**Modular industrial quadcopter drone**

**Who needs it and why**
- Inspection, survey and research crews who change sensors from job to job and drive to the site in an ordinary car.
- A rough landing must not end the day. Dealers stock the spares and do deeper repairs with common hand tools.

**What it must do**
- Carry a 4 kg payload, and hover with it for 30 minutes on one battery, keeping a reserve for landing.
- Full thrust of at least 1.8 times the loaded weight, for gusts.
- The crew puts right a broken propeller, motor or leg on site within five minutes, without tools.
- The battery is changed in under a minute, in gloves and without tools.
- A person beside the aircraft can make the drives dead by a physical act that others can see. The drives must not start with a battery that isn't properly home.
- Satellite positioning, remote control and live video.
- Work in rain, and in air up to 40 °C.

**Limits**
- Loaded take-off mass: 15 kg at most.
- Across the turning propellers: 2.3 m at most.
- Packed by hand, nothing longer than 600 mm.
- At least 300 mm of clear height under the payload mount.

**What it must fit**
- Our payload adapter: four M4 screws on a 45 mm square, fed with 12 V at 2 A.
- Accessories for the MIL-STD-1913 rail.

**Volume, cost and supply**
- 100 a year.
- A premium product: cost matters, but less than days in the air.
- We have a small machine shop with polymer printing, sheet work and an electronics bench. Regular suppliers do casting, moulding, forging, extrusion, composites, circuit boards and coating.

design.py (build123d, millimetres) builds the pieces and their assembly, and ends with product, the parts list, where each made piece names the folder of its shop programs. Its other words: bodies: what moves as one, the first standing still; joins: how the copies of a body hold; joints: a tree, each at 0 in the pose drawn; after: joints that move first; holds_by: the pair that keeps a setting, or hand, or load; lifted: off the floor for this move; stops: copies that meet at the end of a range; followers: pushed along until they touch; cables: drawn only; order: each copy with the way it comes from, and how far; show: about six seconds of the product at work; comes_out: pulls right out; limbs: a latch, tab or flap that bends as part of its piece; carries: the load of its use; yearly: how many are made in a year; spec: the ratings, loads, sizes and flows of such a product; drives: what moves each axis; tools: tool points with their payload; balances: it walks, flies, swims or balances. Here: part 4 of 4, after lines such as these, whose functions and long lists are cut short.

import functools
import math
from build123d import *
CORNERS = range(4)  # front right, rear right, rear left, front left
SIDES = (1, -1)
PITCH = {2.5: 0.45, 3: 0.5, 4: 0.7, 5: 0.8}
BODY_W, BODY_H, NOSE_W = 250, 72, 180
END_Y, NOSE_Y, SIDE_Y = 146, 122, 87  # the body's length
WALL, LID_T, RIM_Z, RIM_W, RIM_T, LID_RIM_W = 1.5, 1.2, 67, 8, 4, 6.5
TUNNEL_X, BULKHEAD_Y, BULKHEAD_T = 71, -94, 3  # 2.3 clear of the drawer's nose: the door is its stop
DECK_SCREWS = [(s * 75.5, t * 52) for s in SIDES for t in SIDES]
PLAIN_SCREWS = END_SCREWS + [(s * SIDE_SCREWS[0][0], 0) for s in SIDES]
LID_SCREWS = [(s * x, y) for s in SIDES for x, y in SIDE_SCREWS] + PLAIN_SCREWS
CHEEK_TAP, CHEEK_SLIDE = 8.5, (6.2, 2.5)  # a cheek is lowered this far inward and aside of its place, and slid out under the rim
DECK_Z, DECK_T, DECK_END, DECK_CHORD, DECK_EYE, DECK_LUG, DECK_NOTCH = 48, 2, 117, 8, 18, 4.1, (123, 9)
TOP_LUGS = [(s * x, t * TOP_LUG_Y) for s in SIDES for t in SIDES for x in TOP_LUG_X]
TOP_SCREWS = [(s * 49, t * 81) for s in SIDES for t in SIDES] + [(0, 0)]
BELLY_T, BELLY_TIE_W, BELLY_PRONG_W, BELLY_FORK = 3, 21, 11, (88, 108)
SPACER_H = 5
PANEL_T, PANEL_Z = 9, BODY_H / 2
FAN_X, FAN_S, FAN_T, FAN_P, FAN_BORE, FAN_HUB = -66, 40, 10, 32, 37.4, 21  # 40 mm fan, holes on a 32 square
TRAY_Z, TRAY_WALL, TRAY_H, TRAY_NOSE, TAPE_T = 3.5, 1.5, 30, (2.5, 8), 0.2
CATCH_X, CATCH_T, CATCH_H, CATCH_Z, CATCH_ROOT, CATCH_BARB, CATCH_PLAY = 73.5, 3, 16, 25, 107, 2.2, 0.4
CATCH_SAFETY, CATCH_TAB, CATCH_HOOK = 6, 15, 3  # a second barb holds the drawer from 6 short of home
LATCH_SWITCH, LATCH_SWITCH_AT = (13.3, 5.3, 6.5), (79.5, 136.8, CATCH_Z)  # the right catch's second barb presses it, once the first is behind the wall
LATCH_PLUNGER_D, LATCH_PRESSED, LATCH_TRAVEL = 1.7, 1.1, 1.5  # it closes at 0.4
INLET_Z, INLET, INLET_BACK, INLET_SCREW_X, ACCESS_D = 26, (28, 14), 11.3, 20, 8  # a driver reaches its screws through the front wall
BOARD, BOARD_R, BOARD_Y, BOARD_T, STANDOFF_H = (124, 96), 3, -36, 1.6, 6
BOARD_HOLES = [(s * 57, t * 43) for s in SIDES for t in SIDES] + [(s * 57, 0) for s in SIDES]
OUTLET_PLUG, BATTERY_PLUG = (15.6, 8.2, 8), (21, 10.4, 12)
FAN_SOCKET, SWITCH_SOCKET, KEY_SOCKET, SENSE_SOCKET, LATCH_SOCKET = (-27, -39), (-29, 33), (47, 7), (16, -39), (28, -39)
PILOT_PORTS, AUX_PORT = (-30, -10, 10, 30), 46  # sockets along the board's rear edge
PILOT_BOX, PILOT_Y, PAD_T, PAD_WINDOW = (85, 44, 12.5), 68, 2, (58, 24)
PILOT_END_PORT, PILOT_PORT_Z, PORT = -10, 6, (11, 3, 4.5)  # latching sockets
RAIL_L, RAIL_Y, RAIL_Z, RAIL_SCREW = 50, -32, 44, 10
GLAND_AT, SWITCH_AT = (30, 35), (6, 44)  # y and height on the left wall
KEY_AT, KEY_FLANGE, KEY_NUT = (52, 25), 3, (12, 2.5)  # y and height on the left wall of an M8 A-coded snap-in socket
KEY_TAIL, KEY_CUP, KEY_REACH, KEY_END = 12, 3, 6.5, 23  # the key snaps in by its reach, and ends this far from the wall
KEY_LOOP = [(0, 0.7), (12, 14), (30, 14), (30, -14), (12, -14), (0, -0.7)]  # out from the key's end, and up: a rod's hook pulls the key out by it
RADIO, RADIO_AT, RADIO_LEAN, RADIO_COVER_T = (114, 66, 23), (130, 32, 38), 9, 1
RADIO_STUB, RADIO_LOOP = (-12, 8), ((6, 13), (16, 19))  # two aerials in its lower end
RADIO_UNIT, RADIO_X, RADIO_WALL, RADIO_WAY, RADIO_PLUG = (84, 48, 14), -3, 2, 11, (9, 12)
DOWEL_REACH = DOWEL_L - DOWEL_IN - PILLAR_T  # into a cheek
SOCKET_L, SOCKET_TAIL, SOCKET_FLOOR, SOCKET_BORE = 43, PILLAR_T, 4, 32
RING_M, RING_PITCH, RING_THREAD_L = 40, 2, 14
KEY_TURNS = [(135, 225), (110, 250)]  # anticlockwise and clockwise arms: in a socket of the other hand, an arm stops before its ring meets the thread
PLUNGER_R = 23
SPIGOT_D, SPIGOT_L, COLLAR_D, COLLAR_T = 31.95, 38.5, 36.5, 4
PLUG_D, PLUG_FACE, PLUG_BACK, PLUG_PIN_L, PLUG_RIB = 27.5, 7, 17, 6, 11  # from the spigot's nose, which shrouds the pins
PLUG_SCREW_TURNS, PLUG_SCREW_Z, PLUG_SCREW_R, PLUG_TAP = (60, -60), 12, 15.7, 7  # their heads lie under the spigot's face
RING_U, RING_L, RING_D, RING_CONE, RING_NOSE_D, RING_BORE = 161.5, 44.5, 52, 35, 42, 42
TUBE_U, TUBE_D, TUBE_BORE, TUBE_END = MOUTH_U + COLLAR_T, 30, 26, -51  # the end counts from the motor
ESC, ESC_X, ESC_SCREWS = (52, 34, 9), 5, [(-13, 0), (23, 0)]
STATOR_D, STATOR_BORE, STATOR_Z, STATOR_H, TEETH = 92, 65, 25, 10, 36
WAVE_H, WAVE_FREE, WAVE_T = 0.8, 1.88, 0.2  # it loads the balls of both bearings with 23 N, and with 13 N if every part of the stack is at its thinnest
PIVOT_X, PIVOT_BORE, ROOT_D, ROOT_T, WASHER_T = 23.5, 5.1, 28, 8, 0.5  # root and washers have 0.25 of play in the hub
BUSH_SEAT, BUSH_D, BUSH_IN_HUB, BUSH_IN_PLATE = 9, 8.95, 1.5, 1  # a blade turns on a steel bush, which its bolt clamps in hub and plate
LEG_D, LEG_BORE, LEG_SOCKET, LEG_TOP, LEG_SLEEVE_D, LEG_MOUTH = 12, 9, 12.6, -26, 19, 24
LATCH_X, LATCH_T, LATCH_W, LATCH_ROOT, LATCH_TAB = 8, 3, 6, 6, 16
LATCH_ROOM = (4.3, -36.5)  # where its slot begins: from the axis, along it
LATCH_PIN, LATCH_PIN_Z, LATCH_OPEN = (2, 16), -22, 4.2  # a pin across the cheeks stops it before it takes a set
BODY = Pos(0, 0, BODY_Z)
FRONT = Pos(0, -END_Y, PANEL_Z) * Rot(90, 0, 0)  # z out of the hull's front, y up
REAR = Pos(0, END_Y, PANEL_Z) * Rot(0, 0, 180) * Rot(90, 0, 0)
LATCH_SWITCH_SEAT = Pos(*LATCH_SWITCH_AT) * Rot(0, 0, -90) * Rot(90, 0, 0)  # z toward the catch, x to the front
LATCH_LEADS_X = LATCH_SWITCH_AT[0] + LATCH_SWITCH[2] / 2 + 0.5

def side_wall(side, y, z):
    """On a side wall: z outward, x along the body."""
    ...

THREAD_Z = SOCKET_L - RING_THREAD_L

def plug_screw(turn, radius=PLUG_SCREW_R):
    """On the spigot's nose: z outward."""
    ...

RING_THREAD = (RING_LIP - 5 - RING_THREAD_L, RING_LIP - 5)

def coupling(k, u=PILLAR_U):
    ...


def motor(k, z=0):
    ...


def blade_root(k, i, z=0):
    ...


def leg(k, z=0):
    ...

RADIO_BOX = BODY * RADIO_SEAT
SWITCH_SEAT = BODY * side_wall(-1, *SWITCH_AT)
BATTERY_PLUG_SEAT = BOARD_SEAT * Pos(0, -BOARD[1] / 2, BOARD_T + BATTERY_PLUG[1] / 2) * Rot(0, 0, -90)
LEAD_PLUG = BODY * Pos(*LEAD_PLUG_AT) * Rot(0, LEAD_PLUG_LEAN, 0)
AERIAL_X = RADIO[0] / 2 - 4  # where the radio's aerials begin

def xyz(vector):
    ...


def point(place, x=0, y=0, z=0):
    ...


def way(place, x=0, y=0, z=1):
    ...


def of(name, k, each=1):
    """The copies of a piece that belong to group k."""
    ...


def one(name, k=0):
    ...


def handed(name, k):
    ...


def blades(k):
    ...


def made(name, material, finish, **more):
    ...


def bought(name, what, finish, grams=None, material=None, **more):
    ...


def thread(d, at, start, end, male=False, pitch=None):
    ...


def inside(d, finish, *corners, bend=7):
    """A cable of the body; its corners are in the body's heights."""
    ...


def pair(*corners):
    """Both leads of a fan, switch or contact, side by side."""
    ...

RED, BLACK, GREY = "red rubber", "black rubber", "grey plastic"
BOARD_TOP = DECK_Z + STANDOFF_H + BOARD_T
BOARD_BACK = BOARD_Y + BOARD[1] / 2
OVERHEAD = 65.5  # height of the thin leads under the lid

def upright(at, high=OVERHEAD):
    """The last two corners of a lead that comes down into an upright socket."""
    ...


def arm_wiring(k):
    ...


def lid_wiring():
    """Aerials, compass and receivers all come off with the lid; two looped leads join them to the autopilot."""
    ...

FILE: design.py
def body_wiring():
    port_z, pilot_y, pilot_z = BOARD_TOP + 2.1, PILOT_Y - PILOT_BOX[1] / 2 + PORT[1] / 2, DECK_Z + DECK_T + PAD_T + PILOT_PORT_Z
    radio_top, radio_face = RADIO_X - RADIO_UNIT[0] / 2, RADIO[2] - RADIO_UNIT[2]
    (key_y, key_z), wall, inlet_y = KEY_AT, BODY_W / 2, BULKHEAD_Y - INLET_BACK
    plug_z = BOARD_TOP + BATTERY_PLUG[1] / 2
    return [
        *[inside(5.5, finish, (x, inlet_y, INLET_Z), (x, -122, INLET_Z), (x, -122, plug_z), point(BATTERY_PLUG_SEAT, BATTERY_PLUG[2], x)) for x, finish in ((-5.5, RED), (5.5, BLACK))],
        *pair((11.5, inlet_y - 0.65, INLET_Z), (11.5, -120, INLET_Z), (13, -120, 55), (14, -104, 55), (15, -92, OVERHEAD), *upright(SENSE_SOCKET)),
        *[inside(2.5, GREY, (x, BOARD_BACK, port_z), (x, BOARD_BACK + 5, port_z), (x, (BOARD_BACK + pilot_y) / 2, OVERHEAD), (x, pilot_y - 6, pilot_z), (x, pilot_y, pilot_z), bend=3) for x in PILOT_PORTS],
        *pair((FAN_X + 10, FAN_T + WALL - END_Y, PANEL_Z + 17.5), (FAN_X + 10, -104, PANEL_Z + 17.5), (FAN_X + 10, -104, OVERHEAD), (FAN_SOCKET[0], -104, OVERHEAD), *upright(FAN_SOCKET)),
        *pair((20 - wall, *SWITCH_AT), (-96, *SWITCH_AT), (-96, SWITCH_AT[0], OVERHEAD), (-50, BOARD_Y + SWITCH_SOCKET[1], OVERHEAD), *upright(SWITCH_SOCKET)),
        *pair((LATCH_LEADS_X, LATCH_SWITCH_AT[1] - LATCH_SWITCH[0] / 2 + 0.65, CATCH_Z), (LATCH_LEADS_X, 123, CATCH_Z), (LATCH_LEADS_X, 123, 36), (75, 123, 48), (75, 123, 54), (75, -82, 54), (75, -82, 62.5),
              (LATCH_SOCKET[0], -82, 62.5), *upright(LATCH_SOCKET, 62.5)),
        *pair((KEY_TAIL + 2 - wall, key_y, key_z), (-98, key_y, key_z), (-108, 12, 63.5), (-67, -29, 63.5), *upright(KEY_SOCKET, 63.5)),
        # the radio's lead hangs in a loop, so that its plug reaches out of the case while the cover is off
        inside(3.5, BLACK, (AUX_PORT, BOARD_BACK, port_z), (AUX_PORT, RADIO_AT[1], port_z), (98, RADIO_AT[1], OVERHEAD), (98, -20, 55), (98, -20, 20), point(RADIO_BOX, 0, 0, -32),
               point(RADIO_BOX, 0, 0, radio_face - RADIO_PLUG[1]), bend=3.5),
        *[inside(1.8, BLACK, *[point(RADIO_BOX, x, y, high) for x, high in ((radio_top, 18), (radio_top - 7, 18), (radio_top - 7, 6.5), (AERIAL_X - 11, 6.5), (AERIAL_X - 3, z), (AERIAL_X, z))], bend=3)
          for y, z in (RADIO_STUB, RADIO_LOOP[0])],
        inside(4.5, BLACK, (-AUX_PORT, BOARD_BACK, port_z), (-AUX_PORT, GLAND_AT[0], port_z), (-85, GLAND_AT[0], 54), (-98, *GLAND_AT), point(LEAD_PLUG, 0, 0, 50.1), point(LEAD_PLUG)),
        inside(1.3, "steel", *[(-wall - KEY_END - out, key_y, key_z + up) for out, up in KEY_LOOP]),
    ]


def put(copies, place=None, travel=30, along=(0, 0, 1), path=None):
    """A step of the order: the copies come from a way in the frame of place."""
    step = {"put": [copies] if isinstance(copies, str) else copies}
    if path:
        return {**step, "path": [xyz(point(place, *move) - place.position) for move in path]}
    return {**step, "from": way(place, *along), "travel": travel} if place else step


def group(name, *steps):
    return {"group": name, "steps": list(steps)}


DOWN = (0, 0, -1)


def socket_steps(k):
    at, n, (back, aside) = coupling(k), k + 1, CHEEK_SLIDE
    slide = lambda s: [(0, 0, -DOWEL_REACH - 0.5), (0, -s * aside, DOWEL_REACH + 0.5 - back), (-16, 0, 0), (-60, -s * 4.5, 0)]
    return [
        group(f"socket {n}", put(handed("Arm socket", k)), *[put(pin, at * Rot(0, 0, turn), 12, (1, 0, 0)) for pin, turn in zip(of("Key pin", k, 2), KEY_TURNS[k % 2])],
              put(of("Socket dowel", k, 2), at, 12, DOWN), put([one("Plunger body", k), one("Plunger ball", k)], at, 25, DOWN), put(one("Arm receptacle", k), at, 25, DOWN),
              put(of("Receptacle screw", k, 2), at, 15, DOWN)),
        put(f"@socket {n}", at, 40), *[put(copy, at, path=slide(s)) for copy, s in zip(of("Root cheek", k, 2), SIDES)], put(of("Socket screw", k, 4), at, 60),
        group(f"sleeve {n}", put(one("Leg sleeve", k)), put(one("Leg ferrule", k), leg(k), 50), put(one("Latch pin", k), leg(k), 25, (0, 1, 0))),
        put(of("Leg insert", k, 2), BODY, 15, DOWN), put(f"@sleeve {n}", BODY, 30, DOWN)]


def arm_steps(k):
    at, up, n = coupling(k), motor(k), k + 1
    bearing = lambda i: [of("Bearing outer ring", k, 2)[i], of("Bearing inner ring", k, 2)[i]]
    washers = of("Blade washer", k, 4)
    return [
        # the bell is balanced on its shaft to 2 g mm, with putty inside its rim
        group(f"bell {n}", put(one("Motor bell", k)), put(one("Magnet ring", k), up, 20, DOWN), put(one("Motor shaft", k), up, 45), put(one("Wave washer", k), up, 35, DOWN)),
        group(f"motor {n}", put(one("Motor base", k)), put(bearing(0), up, 15, DOWN), put(bearing(1), up, 15),
              put([one("Stator", k), one("Windings", k)], up, 25), put(f"@bell {n}", up, 35), put(one("Shim", k), up, 10, DOWN), put(one("Circlip", k), up, 10, DOWN)),
        group(f"controller {n}", put(one("Cooling plate", k)), put(one("Speed controller", k), up, 15), put(of("Controller screw", k, 2), up, 15, DOWN),
              put([one("Supply plug", k), one("Phase plug", k)], up, 45, (-1, 0, 0))),
        group(f"arm {n}", put(handed("Arm spigot", k)), put(one("Spigot seal", k), at, 35, DOWN), put(one("Arm plug", k), at, 25, DOWN),
              *[put(copy, at * plug_screw(turn), 12) for copy, turn in zip(of("Plug screw", k, 2), PLUG_SCREW_TURNS)], put(one("Arm tube", k), at, 45),
              put(one("Stem pin", k), at, 12, (1, 0, 0)), put(one("Tube bung", k), at, 15), put(one("Lock ring", k), at, 420),
              put(one("Motor pod", k), up, 35), put(one("Pod pin", k), up, 12), put(one("Pod clamp", k), up, 30, DOWN), put(of("Clamp screw", k, 4), up, 30),
              # the motor comes with its plug on, which is fed through the pod's slot and then plugged into the controller as that hangs below
              put(f"@motor {n}", up, 20), put(of("Motor screw", k, 4), up, 35, DOWN), put(one("Phase bush", k), up, 30, DOWN),
              put(f"@controller {n}", up, 25, DOWN), put(of("Plate screw", k, 3), up, 15, DOWN)),
        put(f"@arm {n}", at, 60),
        # the blades are a matched pair, and the propeller is balanced on its pilot to 15 g mm
        group(f"propeller {n}", put(one("Propeller hub", k)), put(of("Blade bush", k, 2), up, 20), put(washers[::2], up, 20), put(blades(k), up, 40), put(washers[1::2], up, 20), put(of("Blade ring", k, 2), up, 20),
              put(one("Hub plate", k), up, 20), put(of("Blade bolt", k, 2), up, 35), put(of("Blade nut", k, 2), up, 15, DOWN)),
        put(f"@propeller {n}", up, 20), put(of("Hub screw", k, 4), up, 40)]


def leg_steps(k):
    at = leg(k)
    return [group(f"leg {k + 1}", put(one("Leg tube", k)), put(one("Leg plug", k), at, 25, DOWN), put(one("Foot", k), at, 30)), put(f"@leg {k + 1}", at, 60)]


def post_steps(i):
    return [group(f"side deck {i + 1}", put(one("Side deck", i)), put(of("Post nut", i, 3) + of("Lug nut", i, 4), BODY, 10, DOWN), put(one("Post foot", i), BODY), put(one("Post", i), BODY),
                  put(of("Post screw", i, 3), BODY, 50), put(one("Post aerial", i), BODY, 40), put(one("Post cap", i), BODY)), put(f"@side deck {i + 1}", BODY)]


def rail_steps(i):
    at = BODY * side_wall(SIDES[i], RAIL_Y, RAIL_Z)
    return [put(of("Rail insert", i, 2), at, 15), put(one("Rail", i), at, 20), put(of("Rail screw", i, 2), at, 20)]


def every(name, count):
    return of(name, 0, count)


PANEL, LEFT_WALL = BODY * FRONT, BODY * side_wall(-1, 0, 0)
SHELL, BLACK_METAL, BRIGHT, CARBON, DARK = "#222325 plastic", "black anodised", "aluminium", "#242527 plastic", "#1a1a1b plastic"
STEEL, BLACK_STEEL = "stainless steel", "blackened steel"
ALU, SHEET = "aluminium 6061-T6", "aluminium 5052-H32"
MOTOR_KIT = "frameless outrunner stator and magnet ring 9210, 36N42P, 65 KV, 50 V 22 A"
SWITCH_UNIT = "sealed latching push switch M12 x 1, 60 V DC 1 A"
FAN_UNIT, PLUNGER = "axial fan 40 x 40 x 10, 12 V, 11 m3/h", "ball plunger M4 x 9, slot, steel, 4 to 9 N"
LATCH_UNIT = "sealed ultra-subminiature microswitch with leads, pin plunger, normally open, gold contacts, 30 V 0.1 A, 0.75 N"
KEY_UNIT = "circular connector M8 A, 4 pins, snap-in, panel, front mount, 30 V, 3 A, sealed"
ARM_PARTS = (("Spigot seal", 1), ("Arm plug", 1), ("Plug screw", 2), ("Arm tube", 1), ("Stem pin", 1), ("Tube bung", 1), ("Motor pod", 1), ("Pod pin", 1), ("Pod clamp", 1), ("Clamp screw", 4),
             ("Cooling plate", 1), ("Plate screw", 3), ("Speed controller", 1), ("Controller screw", 2), ("Supply plug", 1), ("Phase plug", 1),
             ("Motor base", 1), ("Motor screw", 4), ("Phase bush", 1), ("Stator", 1), ("Windings", 1), ("Bearing outer ring", 2))
ROTOR_PARTS = (("Motor bell", 1), ("Magnet ring", 1), ("Motor shaft", 1), ("Wave washer", 1), ("Shim", 1), ("Circlip", 1), ("Bearing inner ring", 2),
               ("Propeller hub", 1), ("Hub plate", 1), ("Hub screw", 4), ("Blade bolt", 2), ("Blade bush", 2), ("Blade nut", 2), ("Blade ring", 2), ("Blade washer", 4))
ARM_OUT = SPIGOT_L + 7  # until the spigot is well clear
RING_OFF = 360 * ARM_OUT / RING_PITCH  # it leaves its thread after seven turns and then slides back along the tube
CATCH_OPEN, BLADE_FOLD = 5.7, (-91.4, 92.4)
spin = lambda degrees: {f"rotor {k + 1}": degrees * (-1) ** k for k in CORNERS}

product = {
    "name": "Modular industrial quadcopter",
    "yearly": 100,
    "pieces": {
        **made("Hull", "PA12", SHELL),
        **made("Lid", "PA12", SHELL),
        **made("Lid gasket", "foam", "black rubber"),  # closed-cell EPDM sponge
        **made("Door seal", "foam", "black rubber"),
        **made("Radio gasket", "foam", "black rubber"),
        **made("Exhaust filter", "foam", "grey plastic"),
        **made("End panel", "PA12", DARK),
        **made("Vent plate", SHEET, BLACK_METAL),
        **made("Air filter", "foam", "#58aec8 plastic"),
        **made("Battery tray", "PA12", DARK),
        **made("Deck", SHEET, BRIGHT),
        **made("Main board", "FR4", "green"),
        **made("Autopilot pad", "foam", "grey plastic"),
        **made("Side deck", SHEET, BLACK_METAL),
        **made("Top plate", SHEET, BRIGHT),
        **made("Belly plate", ALU, BRIGHT),
        **made("Rail", "aluminium 6063-T6", BLACK_METAL),
        **made("Radio case", "PA12", "#3a3a3c plastic"),
        **made("Radio cover", SHEET, BLACK_METAL),
        **made("Mast foot", "PA12", SHELL),
        **made("Mast tube", "PC", DARK),
        **made("Mast cap", "PA12", DARK),
        **made("Post foot", SHEET, BRIGHT),
        **made("Post", "PA12", DARK),
        **made("Post cap", "PA12", DARK),
        **made("Arm socket", ALU, BLACK_METAL, threads=[thread(RING_M, (0, 0), THREAD_Z, SOCKET_L, True, RING_PITCH)]),
        **made("Arm socket clockwise", ALU, BLACK_METAL, threads=[thread(RING_M, (0, 0), THREAD_Z, SOCKET_L, True, RING_PITCH)]),
        **made("Root cheek", ALU, BLACK_METAL),
        **made("Arm spigot", ALU, BLACK_METAL),
        **made("Arm spigot clockwise", ALU, BLACK_METAL),
        **made("Tube bung", "foam", "black rubber"),
        **made("Lock ring", "acetal (POM)", SHELL, threads=[thread(RING_M, (0, 0), *RING_THREAD, False, RING_PITCH)]),
        **made("Motor pod", ALU, BLACK_METAL),
        **made("Pod clamp", ALU, BLACK_METAL),
        **made("Cooling plate", SHEET, BRIGHT),
        **made("Motor base", ALU, BLACK_METAL),
        **made("Motor bell", ALU, BLACK_METAL),
        **made("Motor shaft", "stainless steel 303", STEEL),
        **made("Propeller hub", ALU, BLACK_METAL),
        **made("Hub plate", ALU, BLACK_METAL),
        **made("Blade bush", "stainless steel 303", STEEL),
        **made("Leg sleeve", "PA12", SHELL),
        **made("Leg ferrule", ALU, BLACK_METAL),
        **made("Leg plug", ALU, BRIGHT),
        **made("Foot", "rubber EPDM", "black rubber"),
        **bought("Arm tube", f"roll-wrapped high-modulus carbon fibre tube {TUBE_D} x {TUBE_BORE}, 180 GPa, cut to length and cross-drilled", CARBON, 102, "carbon fibre"),
        **bought("Leg tube", f"roll-wrapped carbon fibre tube {LEG_D} x {LEG_BORE}, cut to length", CARBON, 36, "carbon fibre"),
        **bought("Blade anticlockwise", "carbon folding propeller blade 32 x 11 in, CCW, in matched pairs", "#3c3d3f plastic", 55, "carbon fibre"),
        **bought("Blade clockwise", "carbon folding propeller blade 32 x 11 in, CW, in matched pairs", "#3c3d3f plastic", 55, "carbon fibre"),
        **bought("Blade washer", f"PTFE friction washer {BUSH_SEAT + 0.2} x 24 x {WASHER_T}", "black plastic", 0.5, "PTFE"),
        **bought("Stator", MOTOR_KIT, "grey paint", 115, "electrical steel"),
        **bought("Windings", MOTOR_KIT, "copper", 55, "copper"),
        **bought("Magnet ring", MOTOR_KIT, BLACK_METAL, 105, "steel"),
        "Bearing outer ring": {"bought": "BEARING 6901"},
        "Bearing inner ring": {"bought": "BEARING 6901"},
        **bought("Wave washer", f"wave spring washer for bearing 625, 15.6 x 12.8 x {WAVE_T}, free height {WAVE_FREE}, 20 N at 0.9", "bright steel", 0.1, "spring steel", flexible=True),
        **bought("Phase bush", "slit silicone cable seal for a slot 17 x 7, with collar, three leads of 2.4", "black rubber", 0.7, "silicone"),
        **bought("Access plug", "blind rubber grommet for a hole of 8 in a wall of 1.5", "black rubber", 0.25, "rubber EPDM"),
        **bought("Latch switch", LATCH_UNIT, "black plastic", 0.7, "PBT"),
        **bought("Latch plunger", LATCH_UNIT, "red plastic", 0.01, "acetal (POM)"),
        **bought("Shim", "bearing shim ring 12 x 15.5 x 0.5", STEEL, 0.3, "stainless steel"),
        **bought("Circlip", "shaft circlip DIN 471 12 x 1, groove 11.5 x 1.1", BLACK_STEEL, 0.5, "spring steel", flexible=True),
        **bought("Speed controller", "brushless speed controller 12S 40 A, potted, opto-isolated input, with XT30 (2+2) and MR30 sockets", "black plastic", 32, "aluminium", threads=[thread(3, p, 0, 6) for p in ESC_SCREWS]),
        **bought("Supply plug", "XT30 (2+2) cable plug, 2 power and 2 signal poles, 500 V 15 A, 30 A peak", "black plastic", 1.5, "PA6"),
        **bought("Phase plug", "MR30 cable plug, 3 poles, 500 V 15 A, 30 A peak", "#e0b400 plastic", 1.5, "PA6"),
        **bought("Arm receptacle", "blind-mate connector receptacle, 2 x 40 A and 2 signal contacts that float by 0.5, 60 V", "black plastic", 15, "PBT"),
        **bought("Arm plug", "blind-mate connector plug with key rib and two threaded bushes, potted, 2 x 40 A and 2 signal contacts, 60 V", "black plastic", 10, "PBT",
                 threads=[{"male": False, "d": 2.5, "pitch": PITCH[2.5], "from": xyz(plug_screw(turn, PLUG_D / 2 - 0.05).position), "to": xyz(point(plug_screw(turn), z=-PLUG_TAP))}
                          for turn in PLUG_SCREW_TURNS]),
        **bought("Plunger body", PLUNGER, BLACK_STEEL, 0.67, "mild steel", threads=[thread(4, (0, 0), -9, 0, True)]),
        **bought("Plunger ball", PLUNGER, "hardened steel", 0.06, "hardened steel"),
        **bought("Spigot seal", "ORING 29x1.5", "black rubber", material="rubber NBR"),
        **bought("Key pin", "ISO2338 4x6", STEEL),
        **bought("Socket dowel", "ISO2338 3x10", STEEL),
        **bought("Stem pin", "ISO2338 3x4", STEEL),
        **bought("Pod pin", "ISO2338 3x4", STEEL),
        **bought("Latch pin", "ISO2338 2x16", STEEL),
        **bought("Battery", "lithium-ion battery pack 12S 44.4 V 14 Ah 620 Wh, 100 A, in a hard case with keyed floating contacts and a sense link, 120 A fuse, protection board and thermistor", "#35383d plastic", 2900, "PC-ABS"),
        **bought("Battery inlet", "battery blade connector, keyed, 2 poles, 60 V 100 A, and 2 sense pins that mate last", "black plastic", 18, "PBT"),
        **bought("Autopilot", "flight controller 5 V 2.5 W, with damped inertial sensors and barometer", "#d9772b plastic", 45, "ABS"),
        **bought("Satellite receiver", "GNSS receiver module 5 V 0.8 W, with a port for a compass", "black plastic", 14, "ABS"),
        **bought("Control receiver", "radio control receiver 868 MHz, 5 V 0.5 W", "black plastic", 12, "ABS"),
        **bought("Radio", "video and telemetry radio 2.4 GHz, 12 V 5 W, with serial and single-pair Ethernet ports and two aerials", "black plastic", 70, "aluminium"),
        **bought("Radio plug", "circular push-pull cable plug, keyed, 6 poles, 30 V 1.5 A", "black plastic", 2, "PBT"),
        **bought("Radio seal", "ORING 15x1.5", "black rubber", material="rubber NBR"),
        **bought("Loop aerial", "sheathed wire loop aerial 2.4 GHz", "black rubber", 0.3, "TPU"),
        **bought("Compass", "three-axis compass module, potted, with a key notch, 5 V 0.02 W", "black plastic", 3, "PC"),
        **bought("Radio aerial", "stub aerial 2.4 GHz", "black rubber", 0.5, "TPU"),
        **bought("Mast aerial", "helical GNSS aerial", "black plastic", 12, "PC"),
        **bought("Post aerial", "helical aerial 868 MHz", "black plastic", 4, "PC"),
        **bought("Aerial jack", "SMA coaxial jack", "brass", 2, "brass"),
        **bought("Fan frame", FAN_UNIT, "black plastic", 9.9, "pbt, glass-filled"),
        **bought("Fan rotor", FAN_UNIT, "dark grey plastic", 6.8, "pbt, glass-filled"),
        **bought("Main switch", SWITCH_UNIT, STEEL, 6, "stainless steel", threads=[thread(12, (0, 0), -12, 0, True, 1)]),
        **bought("Switch button", SWITCH_UNIT, STEEL, 0.8, "stainless steel"),
        **bought("Battery plug", "XT90 cable plug, 2 poles, 500 V 90 A", "#e0b400 plastic", 8, "PA6"),
        **bought("Outlet plug", "XT60 cable plug, 2 poles, 500 V 30 A", "#e0b400 plastic", 3.5, "PA6"),
        **bought("Switch nut", "panel nut M12 x 1, 14 across flats", STEEL, 1.2, "stainless steel", threads=[thread(12, (0, 0), 0, 2.5, False, 1)]),
        **bought("Key jack", KEY_UNIT, "nickel", 6.3, "brass", threads=[thread(10, (0, 0), -KEY_TAIL, 0, True, 0.75)]),
        **bought("Key nut", "thin panel nut M10 x 0.75, 12 across flats", "nickel", 1, "brass", threads=[thread(10, (0, 0), 0, KEY_NUT[1], False, 0.75)]),
        **bought("Arming key", "shorting plug M8 A, 4 pins, 30 V 3 A, sealed, snap-in, moulded TPU body, 15 to 30 N to pull out, with steel wire loop", "black plastic", 4, "TPU"),
        **bought("Payload plug", "circular cable plug M8, 8 poles, 30 V 1.5 A", "black plastic", 6, "TPU"),
        **bought("Gland", "GLAND M12", "black plastic"),
        **bought("Gland nut", "nylon lock nut for gland M12 x 1.5, 17 across flats", "black plastic", 0.8, "PA6", threads=[thread(12, (0, 0), 0, 5, False, 1.5)]),
        **bought("Top spacer", "aluminium round spacer M3 x 6, plain, outside 6", BRIGHT, 0.33, "aluminium"),
        **bought("Belly standoff", "STANDOFF M4x8", STEEL),
        **bought("Payload nut", "CLINCH M4", STEEL),
        **bought("Post nut", "CLINCH M3", STEEL),
        **bought("Lug nut", "CLINCH M3", STEEL),
        **bought("Blade nut", "ISO7040 M5", STEEL),
        **bought("Blade ring", "ORING 14x2", "black rubber", material="rubber NBR"),
        **bought("Post seal", "slit silicone cable seal 6 x 4, one lead of 1.8", "black rubber", 0.12, "silicone"),
        **bought("Mast seal", "slit silicone cable seal 6 x 4, four leads of 1.2 to 2", "black rubber", 0.11, "silicone"),
        **bought("Standoff", "STANDOFF M3x6", STEEL),
        **bought("Fan screw", "TAPPING 4.2x9.5", STEEL),
        **{name: {"bought": "INSERT M3x5"} for name in ("Lid insert", "Top insert", "Vent insert", "Rail insert")},
        **{name: {"bought": "INSERT M4x8"} for name in ("Leg insert", "Mast insert")},
        **{name: {"bought": "TAPPING 2.9x9.5", "finish": BLACK_STEEL} for name in ("Inlet screw", "Deck screw", "Radio screw", "Cover screw")},
        **{name: {"bought": size, "finish": STEEL} for name, size in (
            ("Top screw", "ISO7380 M3x12"), ("Belly screw", "ISO10642 M4x10"), ("Vent screw", "ISO7380 M3x14"), ("Lug screw", "ISO7380 M3x6"), ("Board screw", "ISO7380 M3x6"),
            ("Mast screw", "ISO7380 M4x16"), ("Socket screw", "ISO7380 M4x14"), ("Receptacle screw", "ISO4762 M2.5x6"), ("Clamp screw", "ISO4762 M3x10"),
            ("Plate screw", "ISO7380 M3x6"), ("Controller screw", "ISO7380 M3x6"), ("Motor screw", "ISO7380 M4x8"), ("Leg screw", "ISO7380 M4x10"), ("Tie screw", "ISO7380 M4x16"),
            ("Cheek screw", "ISO7380 M4x8"), ("Plug screw", "ISO10642 M2.5x6"))},
        **{name: {"bought": size, "finish": BLACK_STEEL} for name, size in (
            ("Lid screw", "ISO7380 M3x10"), ("Side deck screw", "ISO10642 M3x20"), ("Rail screw", "ISO4762 M3x8"), ("Post screw", "ISO10642 M3x12"),
            ("Hub screw", "ISO10642 M3x30"), ("Blade bolt", "ISO10642 M5x25"))},
    },
    "bodies": {
        "frame": ["Hull-1"],
        "drawer": ["Battery tray-1", "Battery-1"],
        "button": ["Switch button-1"],
        "plunger": ["Latch plunger-1"],
        **{f"arm {k + 1}": [handed("Arm spigot", k), *[copy for name, each in ARM_PARTS for copy in of(name, k, each)]] for k in CORNERS},
        **{f"ring {k + 1}": of("Lock ring", k) for k in CORNERS},
        **{f"ball {k + 1}": of("Plunger ball", k) for k in CORNERS},
        **{f"rotor {k + 1}": [copy for name, each in ROTOR_PARTS for copy in of(name, k, each)] for k in CORNERS},
        **{f"blade {2 * k + i + 1}": [blades(k)[i]] for k in CORNERS for i in (0, 1)},
        **{f"leg {k + 1}": [one(name, k) for name in ("Leg plug", "Leg tube", "Foot")] for k in CORNERS},
    },

    "joins": [
        # every screw in a metal thread that has no lock nut is set with medium thread lock, which is not listed
        # the inserts are knurled, and melted into their holes
        *[[copy, "Hull-1", "press"] for name, count in (("Lid insert", len(LID_SCREWS)), ("Vent insert", 4), ("Rail insert", 4), ("Leg insert", 8)) for copy in every(name, count)],
        *[[copy, "Lid-1", "press"] for copy in every("Top insert", len(TOP_SCREWS)) + every("Mast insert", 2)],
        *[[copy, "Lid-1", "press"] for copy in ["Mast seal-1", *every("Post seal", 2)]],
        # standoffs and nuts are clinched: the sheet flows into a groove under their knurl
        *[[copy, "Deck-1", "press"] for copy in every("Standoff", len(BOARD_HOLES))],
        *[[copy, "Belly plate-1", "press"] for copy in every("Belly standoff", 4) + every("Payload nut", 4)],
        *[[copy, one("Side deck", i), "press"] for i in (0, 1) for copy in of("Post nut", i, 3) + of("Lug nut", i, 4)],
        *[[copy, "Hull-1", "snap"] for copy in every("Access plug", 2)],
        ["Arming key-1", "Key jack-1", "snap"],
        # held by adhesive tape, which is cut to change them; a pack and its tray are swapped as one
        *[[a, b, "glue"] for a, b in (
            ("Battery-1", "Battery tray-1"), ("Autopilot pad-1", "Deck-1"), ("Autopilot-1", "Autopilot pad-1"), ("Satellite receiver-1", "Lid-1"),
            ("Control receiver-1", "Lid-1"), ("Radio-1", "Radio cover-1"), ("Door seal-1", "Hull-1"), ("Exhaust filter-1", "Hull-1"), ("Radio gasket-1", "Radio case-1"))],
        *[[a, b, "glue"] for a, b in (
            ("Radio aerial-1", "Radio case-1"), ("Loop aerial-1", "Radio case-1"), ("Mast tube-1", "Mast foot-1"), ("Compass-1", "Mast foot-1"), ("Latch switch-1", "Hull-1"),
            ("Mast cap-1", "Mast tube-1"), ("Mast aerial-1", "Mast tube-1"), ("Aerial jack-1", "Mast foot-1"), ("Aerial jack-2", "Mast foot-1"))],
        *[[one(a, i), one("Post", i), "glue"] for i in (0, 1) for a in ("Post cap", "Post aerial")],
        *[[one(a, k), one(b, k), how] for k in CORNERS for a, b, how in (
            ("Tube bung", "Arm tube", "press"), ("Phase bush", "Motor pod", "press"), ("Arm tube", "Motor pod", "clamp"), ("Pod pin", "Motor pod", "press"), ("Stator", "Motor base", "glue"),
            ("Magnet ring", "Motor bell", "glue"), ("Motor shaft", "Motor bell", "press"), ("Leg ferrule", "Leg sleeve", "glue"), ("Latch pin", "Leg sleeve", "glue"),
            ("Leg plug", "Leg tube", "glue"), ("Foot", "Leg tube", "press"))],
        *[[one(name, k), handed("Arm spigot", k), "glue"] for k in CORNERS for name in ("Arm tube", "Stem pin")],
        *[[pin, handed("Arm socket", k), "press"] for k in CORNERS for pin in of("Key pin", k, 2) + of("Socket dowel", k, 2)],
        *[[ring, one("Motor base", k), "glue"] for k in CORNERS for ring in of("Bearing outer ring", k, 2)],
    ],
    "joints": [
        *[{"name": f"arm {k + 1}", "type": "slide", "on": "frame", "moves": f"arm {k + 1}", "at": xyz(coupling(k).position), "axis": way(coupling(k)), "range": [0, ARM_OUT],
           "comes_out": True, "after": {f"lock ring {k + 1}": RING_OFF}, "holds_by": [one("Lock ring", k), handed("Arm spigot", k)]} for k in CORNERS],
        *[{"name": f"lock ring {k + 1}", "type": "screw", "on": "frame", "moves": f"ring {k + 1}", "at": xyz(coupling(k).position), "axis": way(coupling(k)),
           "pitch": RING_PITCH, "range": [0, RING_OFF], "comes_out": True} for k in CORNERS],
        *[{"name": f"detent {k + 1}", "type": "slide", "on": "frame", "moves": f"ball {k + 1}", "at": xyz(point(coupling(k, RING_U), PLUNGER_R)), "axis": way(coupling(k), *DOWN), "range": [0, 0.8]} for k in CORNERS],
        *[{"name": f"rotor {k + 1}", "type": "hinge", "on": f"arm {k + 1}", "moves": f"rotor {k + 1}", "at": xyz(motor(k, STATOR_Z).position), "axis": way(motor(k))} for k in CORNERS],
        *[{"name": f"fold {2 * k + i + 1}", "type": "hinge", "on": f"rotor {k + 1}", "moves": f"blade {2 * k + i + 1}", "at": xyz(blade_root(k, i).position), "axis": way(motor(k), z=(-1) ** k),
           "range": list(BLADE_FOLD), "holds_by": [of("Blade washer", k, 4)[2 * i + 1], blades(k)[i]]} for k in CORNERS for i in (0, 1)],
        *[{"name": f"leg {k + 1}", "type": "slide", "on": "frame", "moves": f"leg {k + 1}", "at": xyz(leg(k).position), "axis": way(leg(k)), "range": [0, 55],
           "comes_out": True, "lifted": True, "after": {f"leg latch {k + 1}": LATCH_OPEN}, "holds_by": [one("Leg sleeve", k), one("Leg plug", k)]} for k in CORNERS],
        {"name": "main switch", "type": "slide", "on": "frame", "moves": "button", "at": xyz(SWITCH_SEAT.position), "axis": way(SWITCH_SEAT, *DOWN), "range": [0, 1.5]},
        {"name": "latch switch", "type": "slide", "on": "frame", "moves": "plunger", "at": xyz((BODY * LATCH_SWITCH_SEAT).position), "axis": [1, 0, 0],
         "range": [-LATCH_PRESSED, round(LATCH_TRAVEL - LATCH_PRESSED, 2)]},
        {"name": "drawer", "type": "slide", "on": "frame", "moves": "drawer", "at": xyz(point(BODY, 0, 0, TRAY_Z)), "axis": [0, 1, 0], "range": [0, 245],
         "comes_out": True, "after": {"right catch": CATCH_OPEN, "left catch": CATCH_OPEN}, "holds_by": ["Battery tray-1", "Hull-1"]},
    ],
    "stops": [{"joint": f"leg latch {k + 1}", "at": LATCH_OPEN, "between": [f"leg latch {k + 1}", one("Latch pin", k)]} for k in CORNERS],
    "followers": [{"joint": f"detent {k + 1}", "between": [one("Plunger ball", k), one("Lock ring", k)], "toward": -1} for k in CORNERS]
    + [{"joint": "latch switch", "between": ["Latch plunger-1", "right catch", "Battery tray-1"], "toward": -1}],
    "limbs": [
        *[{"name": f"leg latch {k + 1}", "of": one("Leg sleeve", k), "box": [[LATCH_ROOM[0] + 0.2, -LATCH_W / 2 - 0.1, LATCH_ROOM[1] + 0.8], [23, LATCH_W / 2 + 0.1, LATCH_ROOT - 0.2]],
           "at": xyz(point(leg(k), LATCH_X + LATCH_T / 2, 0, LATCH_ROOT)), "axis": way(leg(k), 0, -1, 0), "range": [0, LATCH_OPEN]} for k in CORNERS],
        *[{"name": name, "of": "Battery tray-1", "box": [[min(s * 72, s * 80), CATCH_ROOT + 0.2, CATCH_Z - CATCH_H / 2 - 0.5], [max(s * 72, s * 80), END_Y + PANEL_T + CATCH_TAB + 1, CATCH_Z + CATCH_H / 2 + 0.5]],
           "at": xyz(point(BODY, s * (CATCH_X + CATCH_T / 2), CATCH_ROOT, CATCH_Z)), "axis": [0, 0, s], "range": [0, CATCH_OPEN]} for s, name in ((1, "right catch"), (-1, "left catch"))],
    ],
    # 65 KV is 0.147 N m an ampere: 12 A lasting, 20 A at most; full thrust, 65 N, takes 2.7 N m at 2300 rpm
    "drives": [{"joint": f"rotor {k + 1}", "by": [one("Stator", k), one("Magnet ring", k)], "rated": 1.7, "peak": 2.9, "speed": 13800} for k in CORNERS],
    "tools": [{"on": "Belly plate-1", "at": xyz(point(BODY, 0, 0, -SPACER_H - BELLY_T)), "payload_kg": 4}],
    "balances": True,
    # Rails
    #   44.4 V (50.4 full), 23 A in hover and 76 A at most: battery, inlet, two 10 AWG wires, plug, the main board's shunt and one 30 A fuse an arm
    #   drives, 44.4 V, 6 A each in hover and 18 A at most: the board's MOSFET switch, one outlet an arm, two 14 AWG wires, receptacle and plug, two wires in the tube, supply plug, speed controller
    #   5 V, 2 x 1 A: two converters on the board, each from the battery behind its own fuse, each to one supply input of the autopilot, which feeds both receivers and the compass
    #   gates, 10 to 13 V: a follower of their own from the battery
    #   accessories, 12 V, 4 A: a third converter, for the payload lead (2 A, fused at 2.5), the radio (1 A fuse) and the fan (0.5 A fuse); nothing that flight needs hangs on it
    # Each motor: three phase wires and their plug from its own speed controller, sensorless, with no brake; a two-core signal lead from the autopilot through the board's hub
    # Stop: the main switch enables all three converters; the snap-in arming key charges the controllers through resistors and then lets a gate driver close the MOSFETs;
    #   0.06 s after the key is out, the driver snaps them open and cuts all four drives; the radio's cut command stops them too
    # Power latch: while the key is in, it holds the converters on, whatever the main switch or its leads do; each 5 V converter also rides out a gap on a capacitor of its own
    # The autopilot arms only if the battery's sense pins and the drawer's latch switch are both closed, and if it saw the MOSFETs open before the key went in
    # Video: one Ethernet pair from the payload lead across the board to the radio; each also has a serial port to the autopilot
    # Aerials: coaxial leads from mast and mast jacks to the satellite receiver, from both posts to the control receiver, from stub and loop to the radio
    "cables": body_wiring() + lid_wiring() + [cable for k in CORNERS for cable in arm_wiring(k)],
    "order": [
        put("Hull-1"), put(every("Lid insert", len(LID_SCREWS)), BODY, 15), put(every("Vent insert", 4), PANEL, 15),
        *[step for k in CORNERS for step in socket_steps(k)],
        group("belly", put("Belly plate-1"), put(every("Belly standoff", 4), BODY, 15, DOWN), put(every("Payload nut", 4), BODY, 10)),
        put("@belly", BODY, 70, DOWN), put(every("Leg screw", 8) + every("Tie screw", 8), BODY, 20, DOWN), put(every("Belly screw", 4), BODY, 80),
        put("Exhaust filter-1", BODY, path=[(0, 0, 8), (0, 0, 70)]), put("Door seal-1", BODY * REAR, 15),
        put("Battery inlet-1", BODY, path=[(0, -22, 0), (0, 0, 60)]), put(every("Inlet screw", 2), PANEL, 60), put(every("Access plug", 2), PANEL, 12),
        put(["Latch switch-1", "Latch plunger-1"], BODY, path=[(-25, 0, 0), (0, -40, 0), (0, 0, 60)]),
        put(["Fan frame-1", "Fan rotor-1"], BODY, path=[(0, 7, 0), (0, 0, -1), (-FAN_X, 0, 0), (0, 14, 0), (0, 0, 70)]), put(every("Fan screw", 4), PANEL, 25),
        put("Air filter-1", PANEL, 10), put("End panel-1", PANEL, 20), put("Vent plate-1", PANEL, 15), put(every("Vent screw", 4), PANEL, 25),
        put("Key jack-1", LEFT_WALL, 30), put("Key nut-1", LEFT_WALL, 22, DOWN), put("Arming key-1", LEFT_WALL, 20),
        put("Gland-1", LEFT_WALL, 30), put(["Main switch-1", "Switch button-1"], LEFT_WALL, 30), put(["Gland nut-1", "Switch nut-1"], LEFT_WALL, 22, DOWN),
        put("Payload plug-1", BODY, 30, DOWN), *rail_steps(0), *rail_steps(1),
        group("deck", put("Deck-1"), put(every("Standoff", len(BOARD_HOLES)), BODY, 10, DOWN), put("Main board-1", BODY), put(every("Board screw", len(BOARD_HOLES)), BODY),
              put("Autopilot pad-1", BODY), put("Autopilot-1", BODY)),
        put("@deck", BODY), put(every("Cheek screw", 8) + every("Deck screw", len(DECK_SCREWS)), BODY, 40),
        put(["Battery plug-1", *every("Outlet plug", 4)], BODY), put("Radio plug-1", RADIO_BOX, 30), put("Lid gasket-1", BODY, 15),
        group("mast", put("Mast foot-1"), put("Aerial jack-1", BODY, 15, (1, 0, 0)), put("Aerial jack-2", BODY, 15, (-1, 0, 0)), put("Compass-1", BODY, 15),
              put("Mast tube-1", BODY, 70), put("Mast aerial-1", BODY, 55), put("Mast cap-1", BODY)),
        # the lid is fitted out and wired on the bench, and its two leads are plugged into the autopilot as it is lowered
        group("lid", put("Lid-1"), put(every("Top insert", len(TOP_SCREWS)), BODY, 15), put(every("Mast insert", 2), PANEL, 35),
              put(["Mast seal-1", *every("Post seal", 2)], BODY, 10), *post_steps(0), *post_steps(1),
              put(every("Top spacer", len(TOP_SCREWS)), BODY), put("Top plate-1", BODY, 60), put(every("Top screw", len(TOP_SCREWS)) + every("Lug screw", len(TOP_LUGS)), BODY),
              put("@mast", BODY), put(every("Mast screw", 2), PANEL, 30), put(["Satellite receiver-1", "Control receiver-1"], BODY, 20, DOWN)),
        put("@lid", BODY), put(every("Lid screw", len(PLAIN_SCREWS)) + every("Side deck screw", 8), BODY),
        group("case", put("Radio case-1"), put(["Radio aerial-1", "Loop aerial-1"], RADIO_BOX, 15, (1, 0, 0)), put("Radio gasket-1", RADIO_BOX, 10)),
        put("Radio seal-1", RADIO_BOX, 20), put("@case", RADIO_BOX, 20), put(every("Radio screw", 4), RADIO_BOX, 40),
        group("radio", put("Radio cover-1"), put("Radio-1", RADIO_BOX, 20, DOWN)), put("@radio", RADIO_BOX, 30), put(every("Cover screw", 4), RADIO_BOX, 20),
        *[step for k in CORNERS for step in leg_steps(k)],
        *[step for k in CORNERS for step in arm_steps(k)],
        group("drawer", put("Battery tray-1"), put("Battery-1", BODY, 70)), put("@drawer", BODY, 250, (0, 1, 0)),
    ],
    "show": [{"move": {"main switch": 1.5}, "seconds": 0.3}, {"move": spin(180), "seconds": 1.2}, {"move": spin(1080), "seconds": 1.5, "steady": True},
             {"move": spin(3960), "seconds": 3, "steady": True}],
    "carries": [{"on": ["Belly plate-1"], "newtons": 40}],
    "spec": {"grams": 8000, "volts": 44.4, "watts": 1000, "run_hours": 0.5, "loads": [{"on": "Propeller hub-1", "newtons": 65, "way": way(motor(0))}]},
}
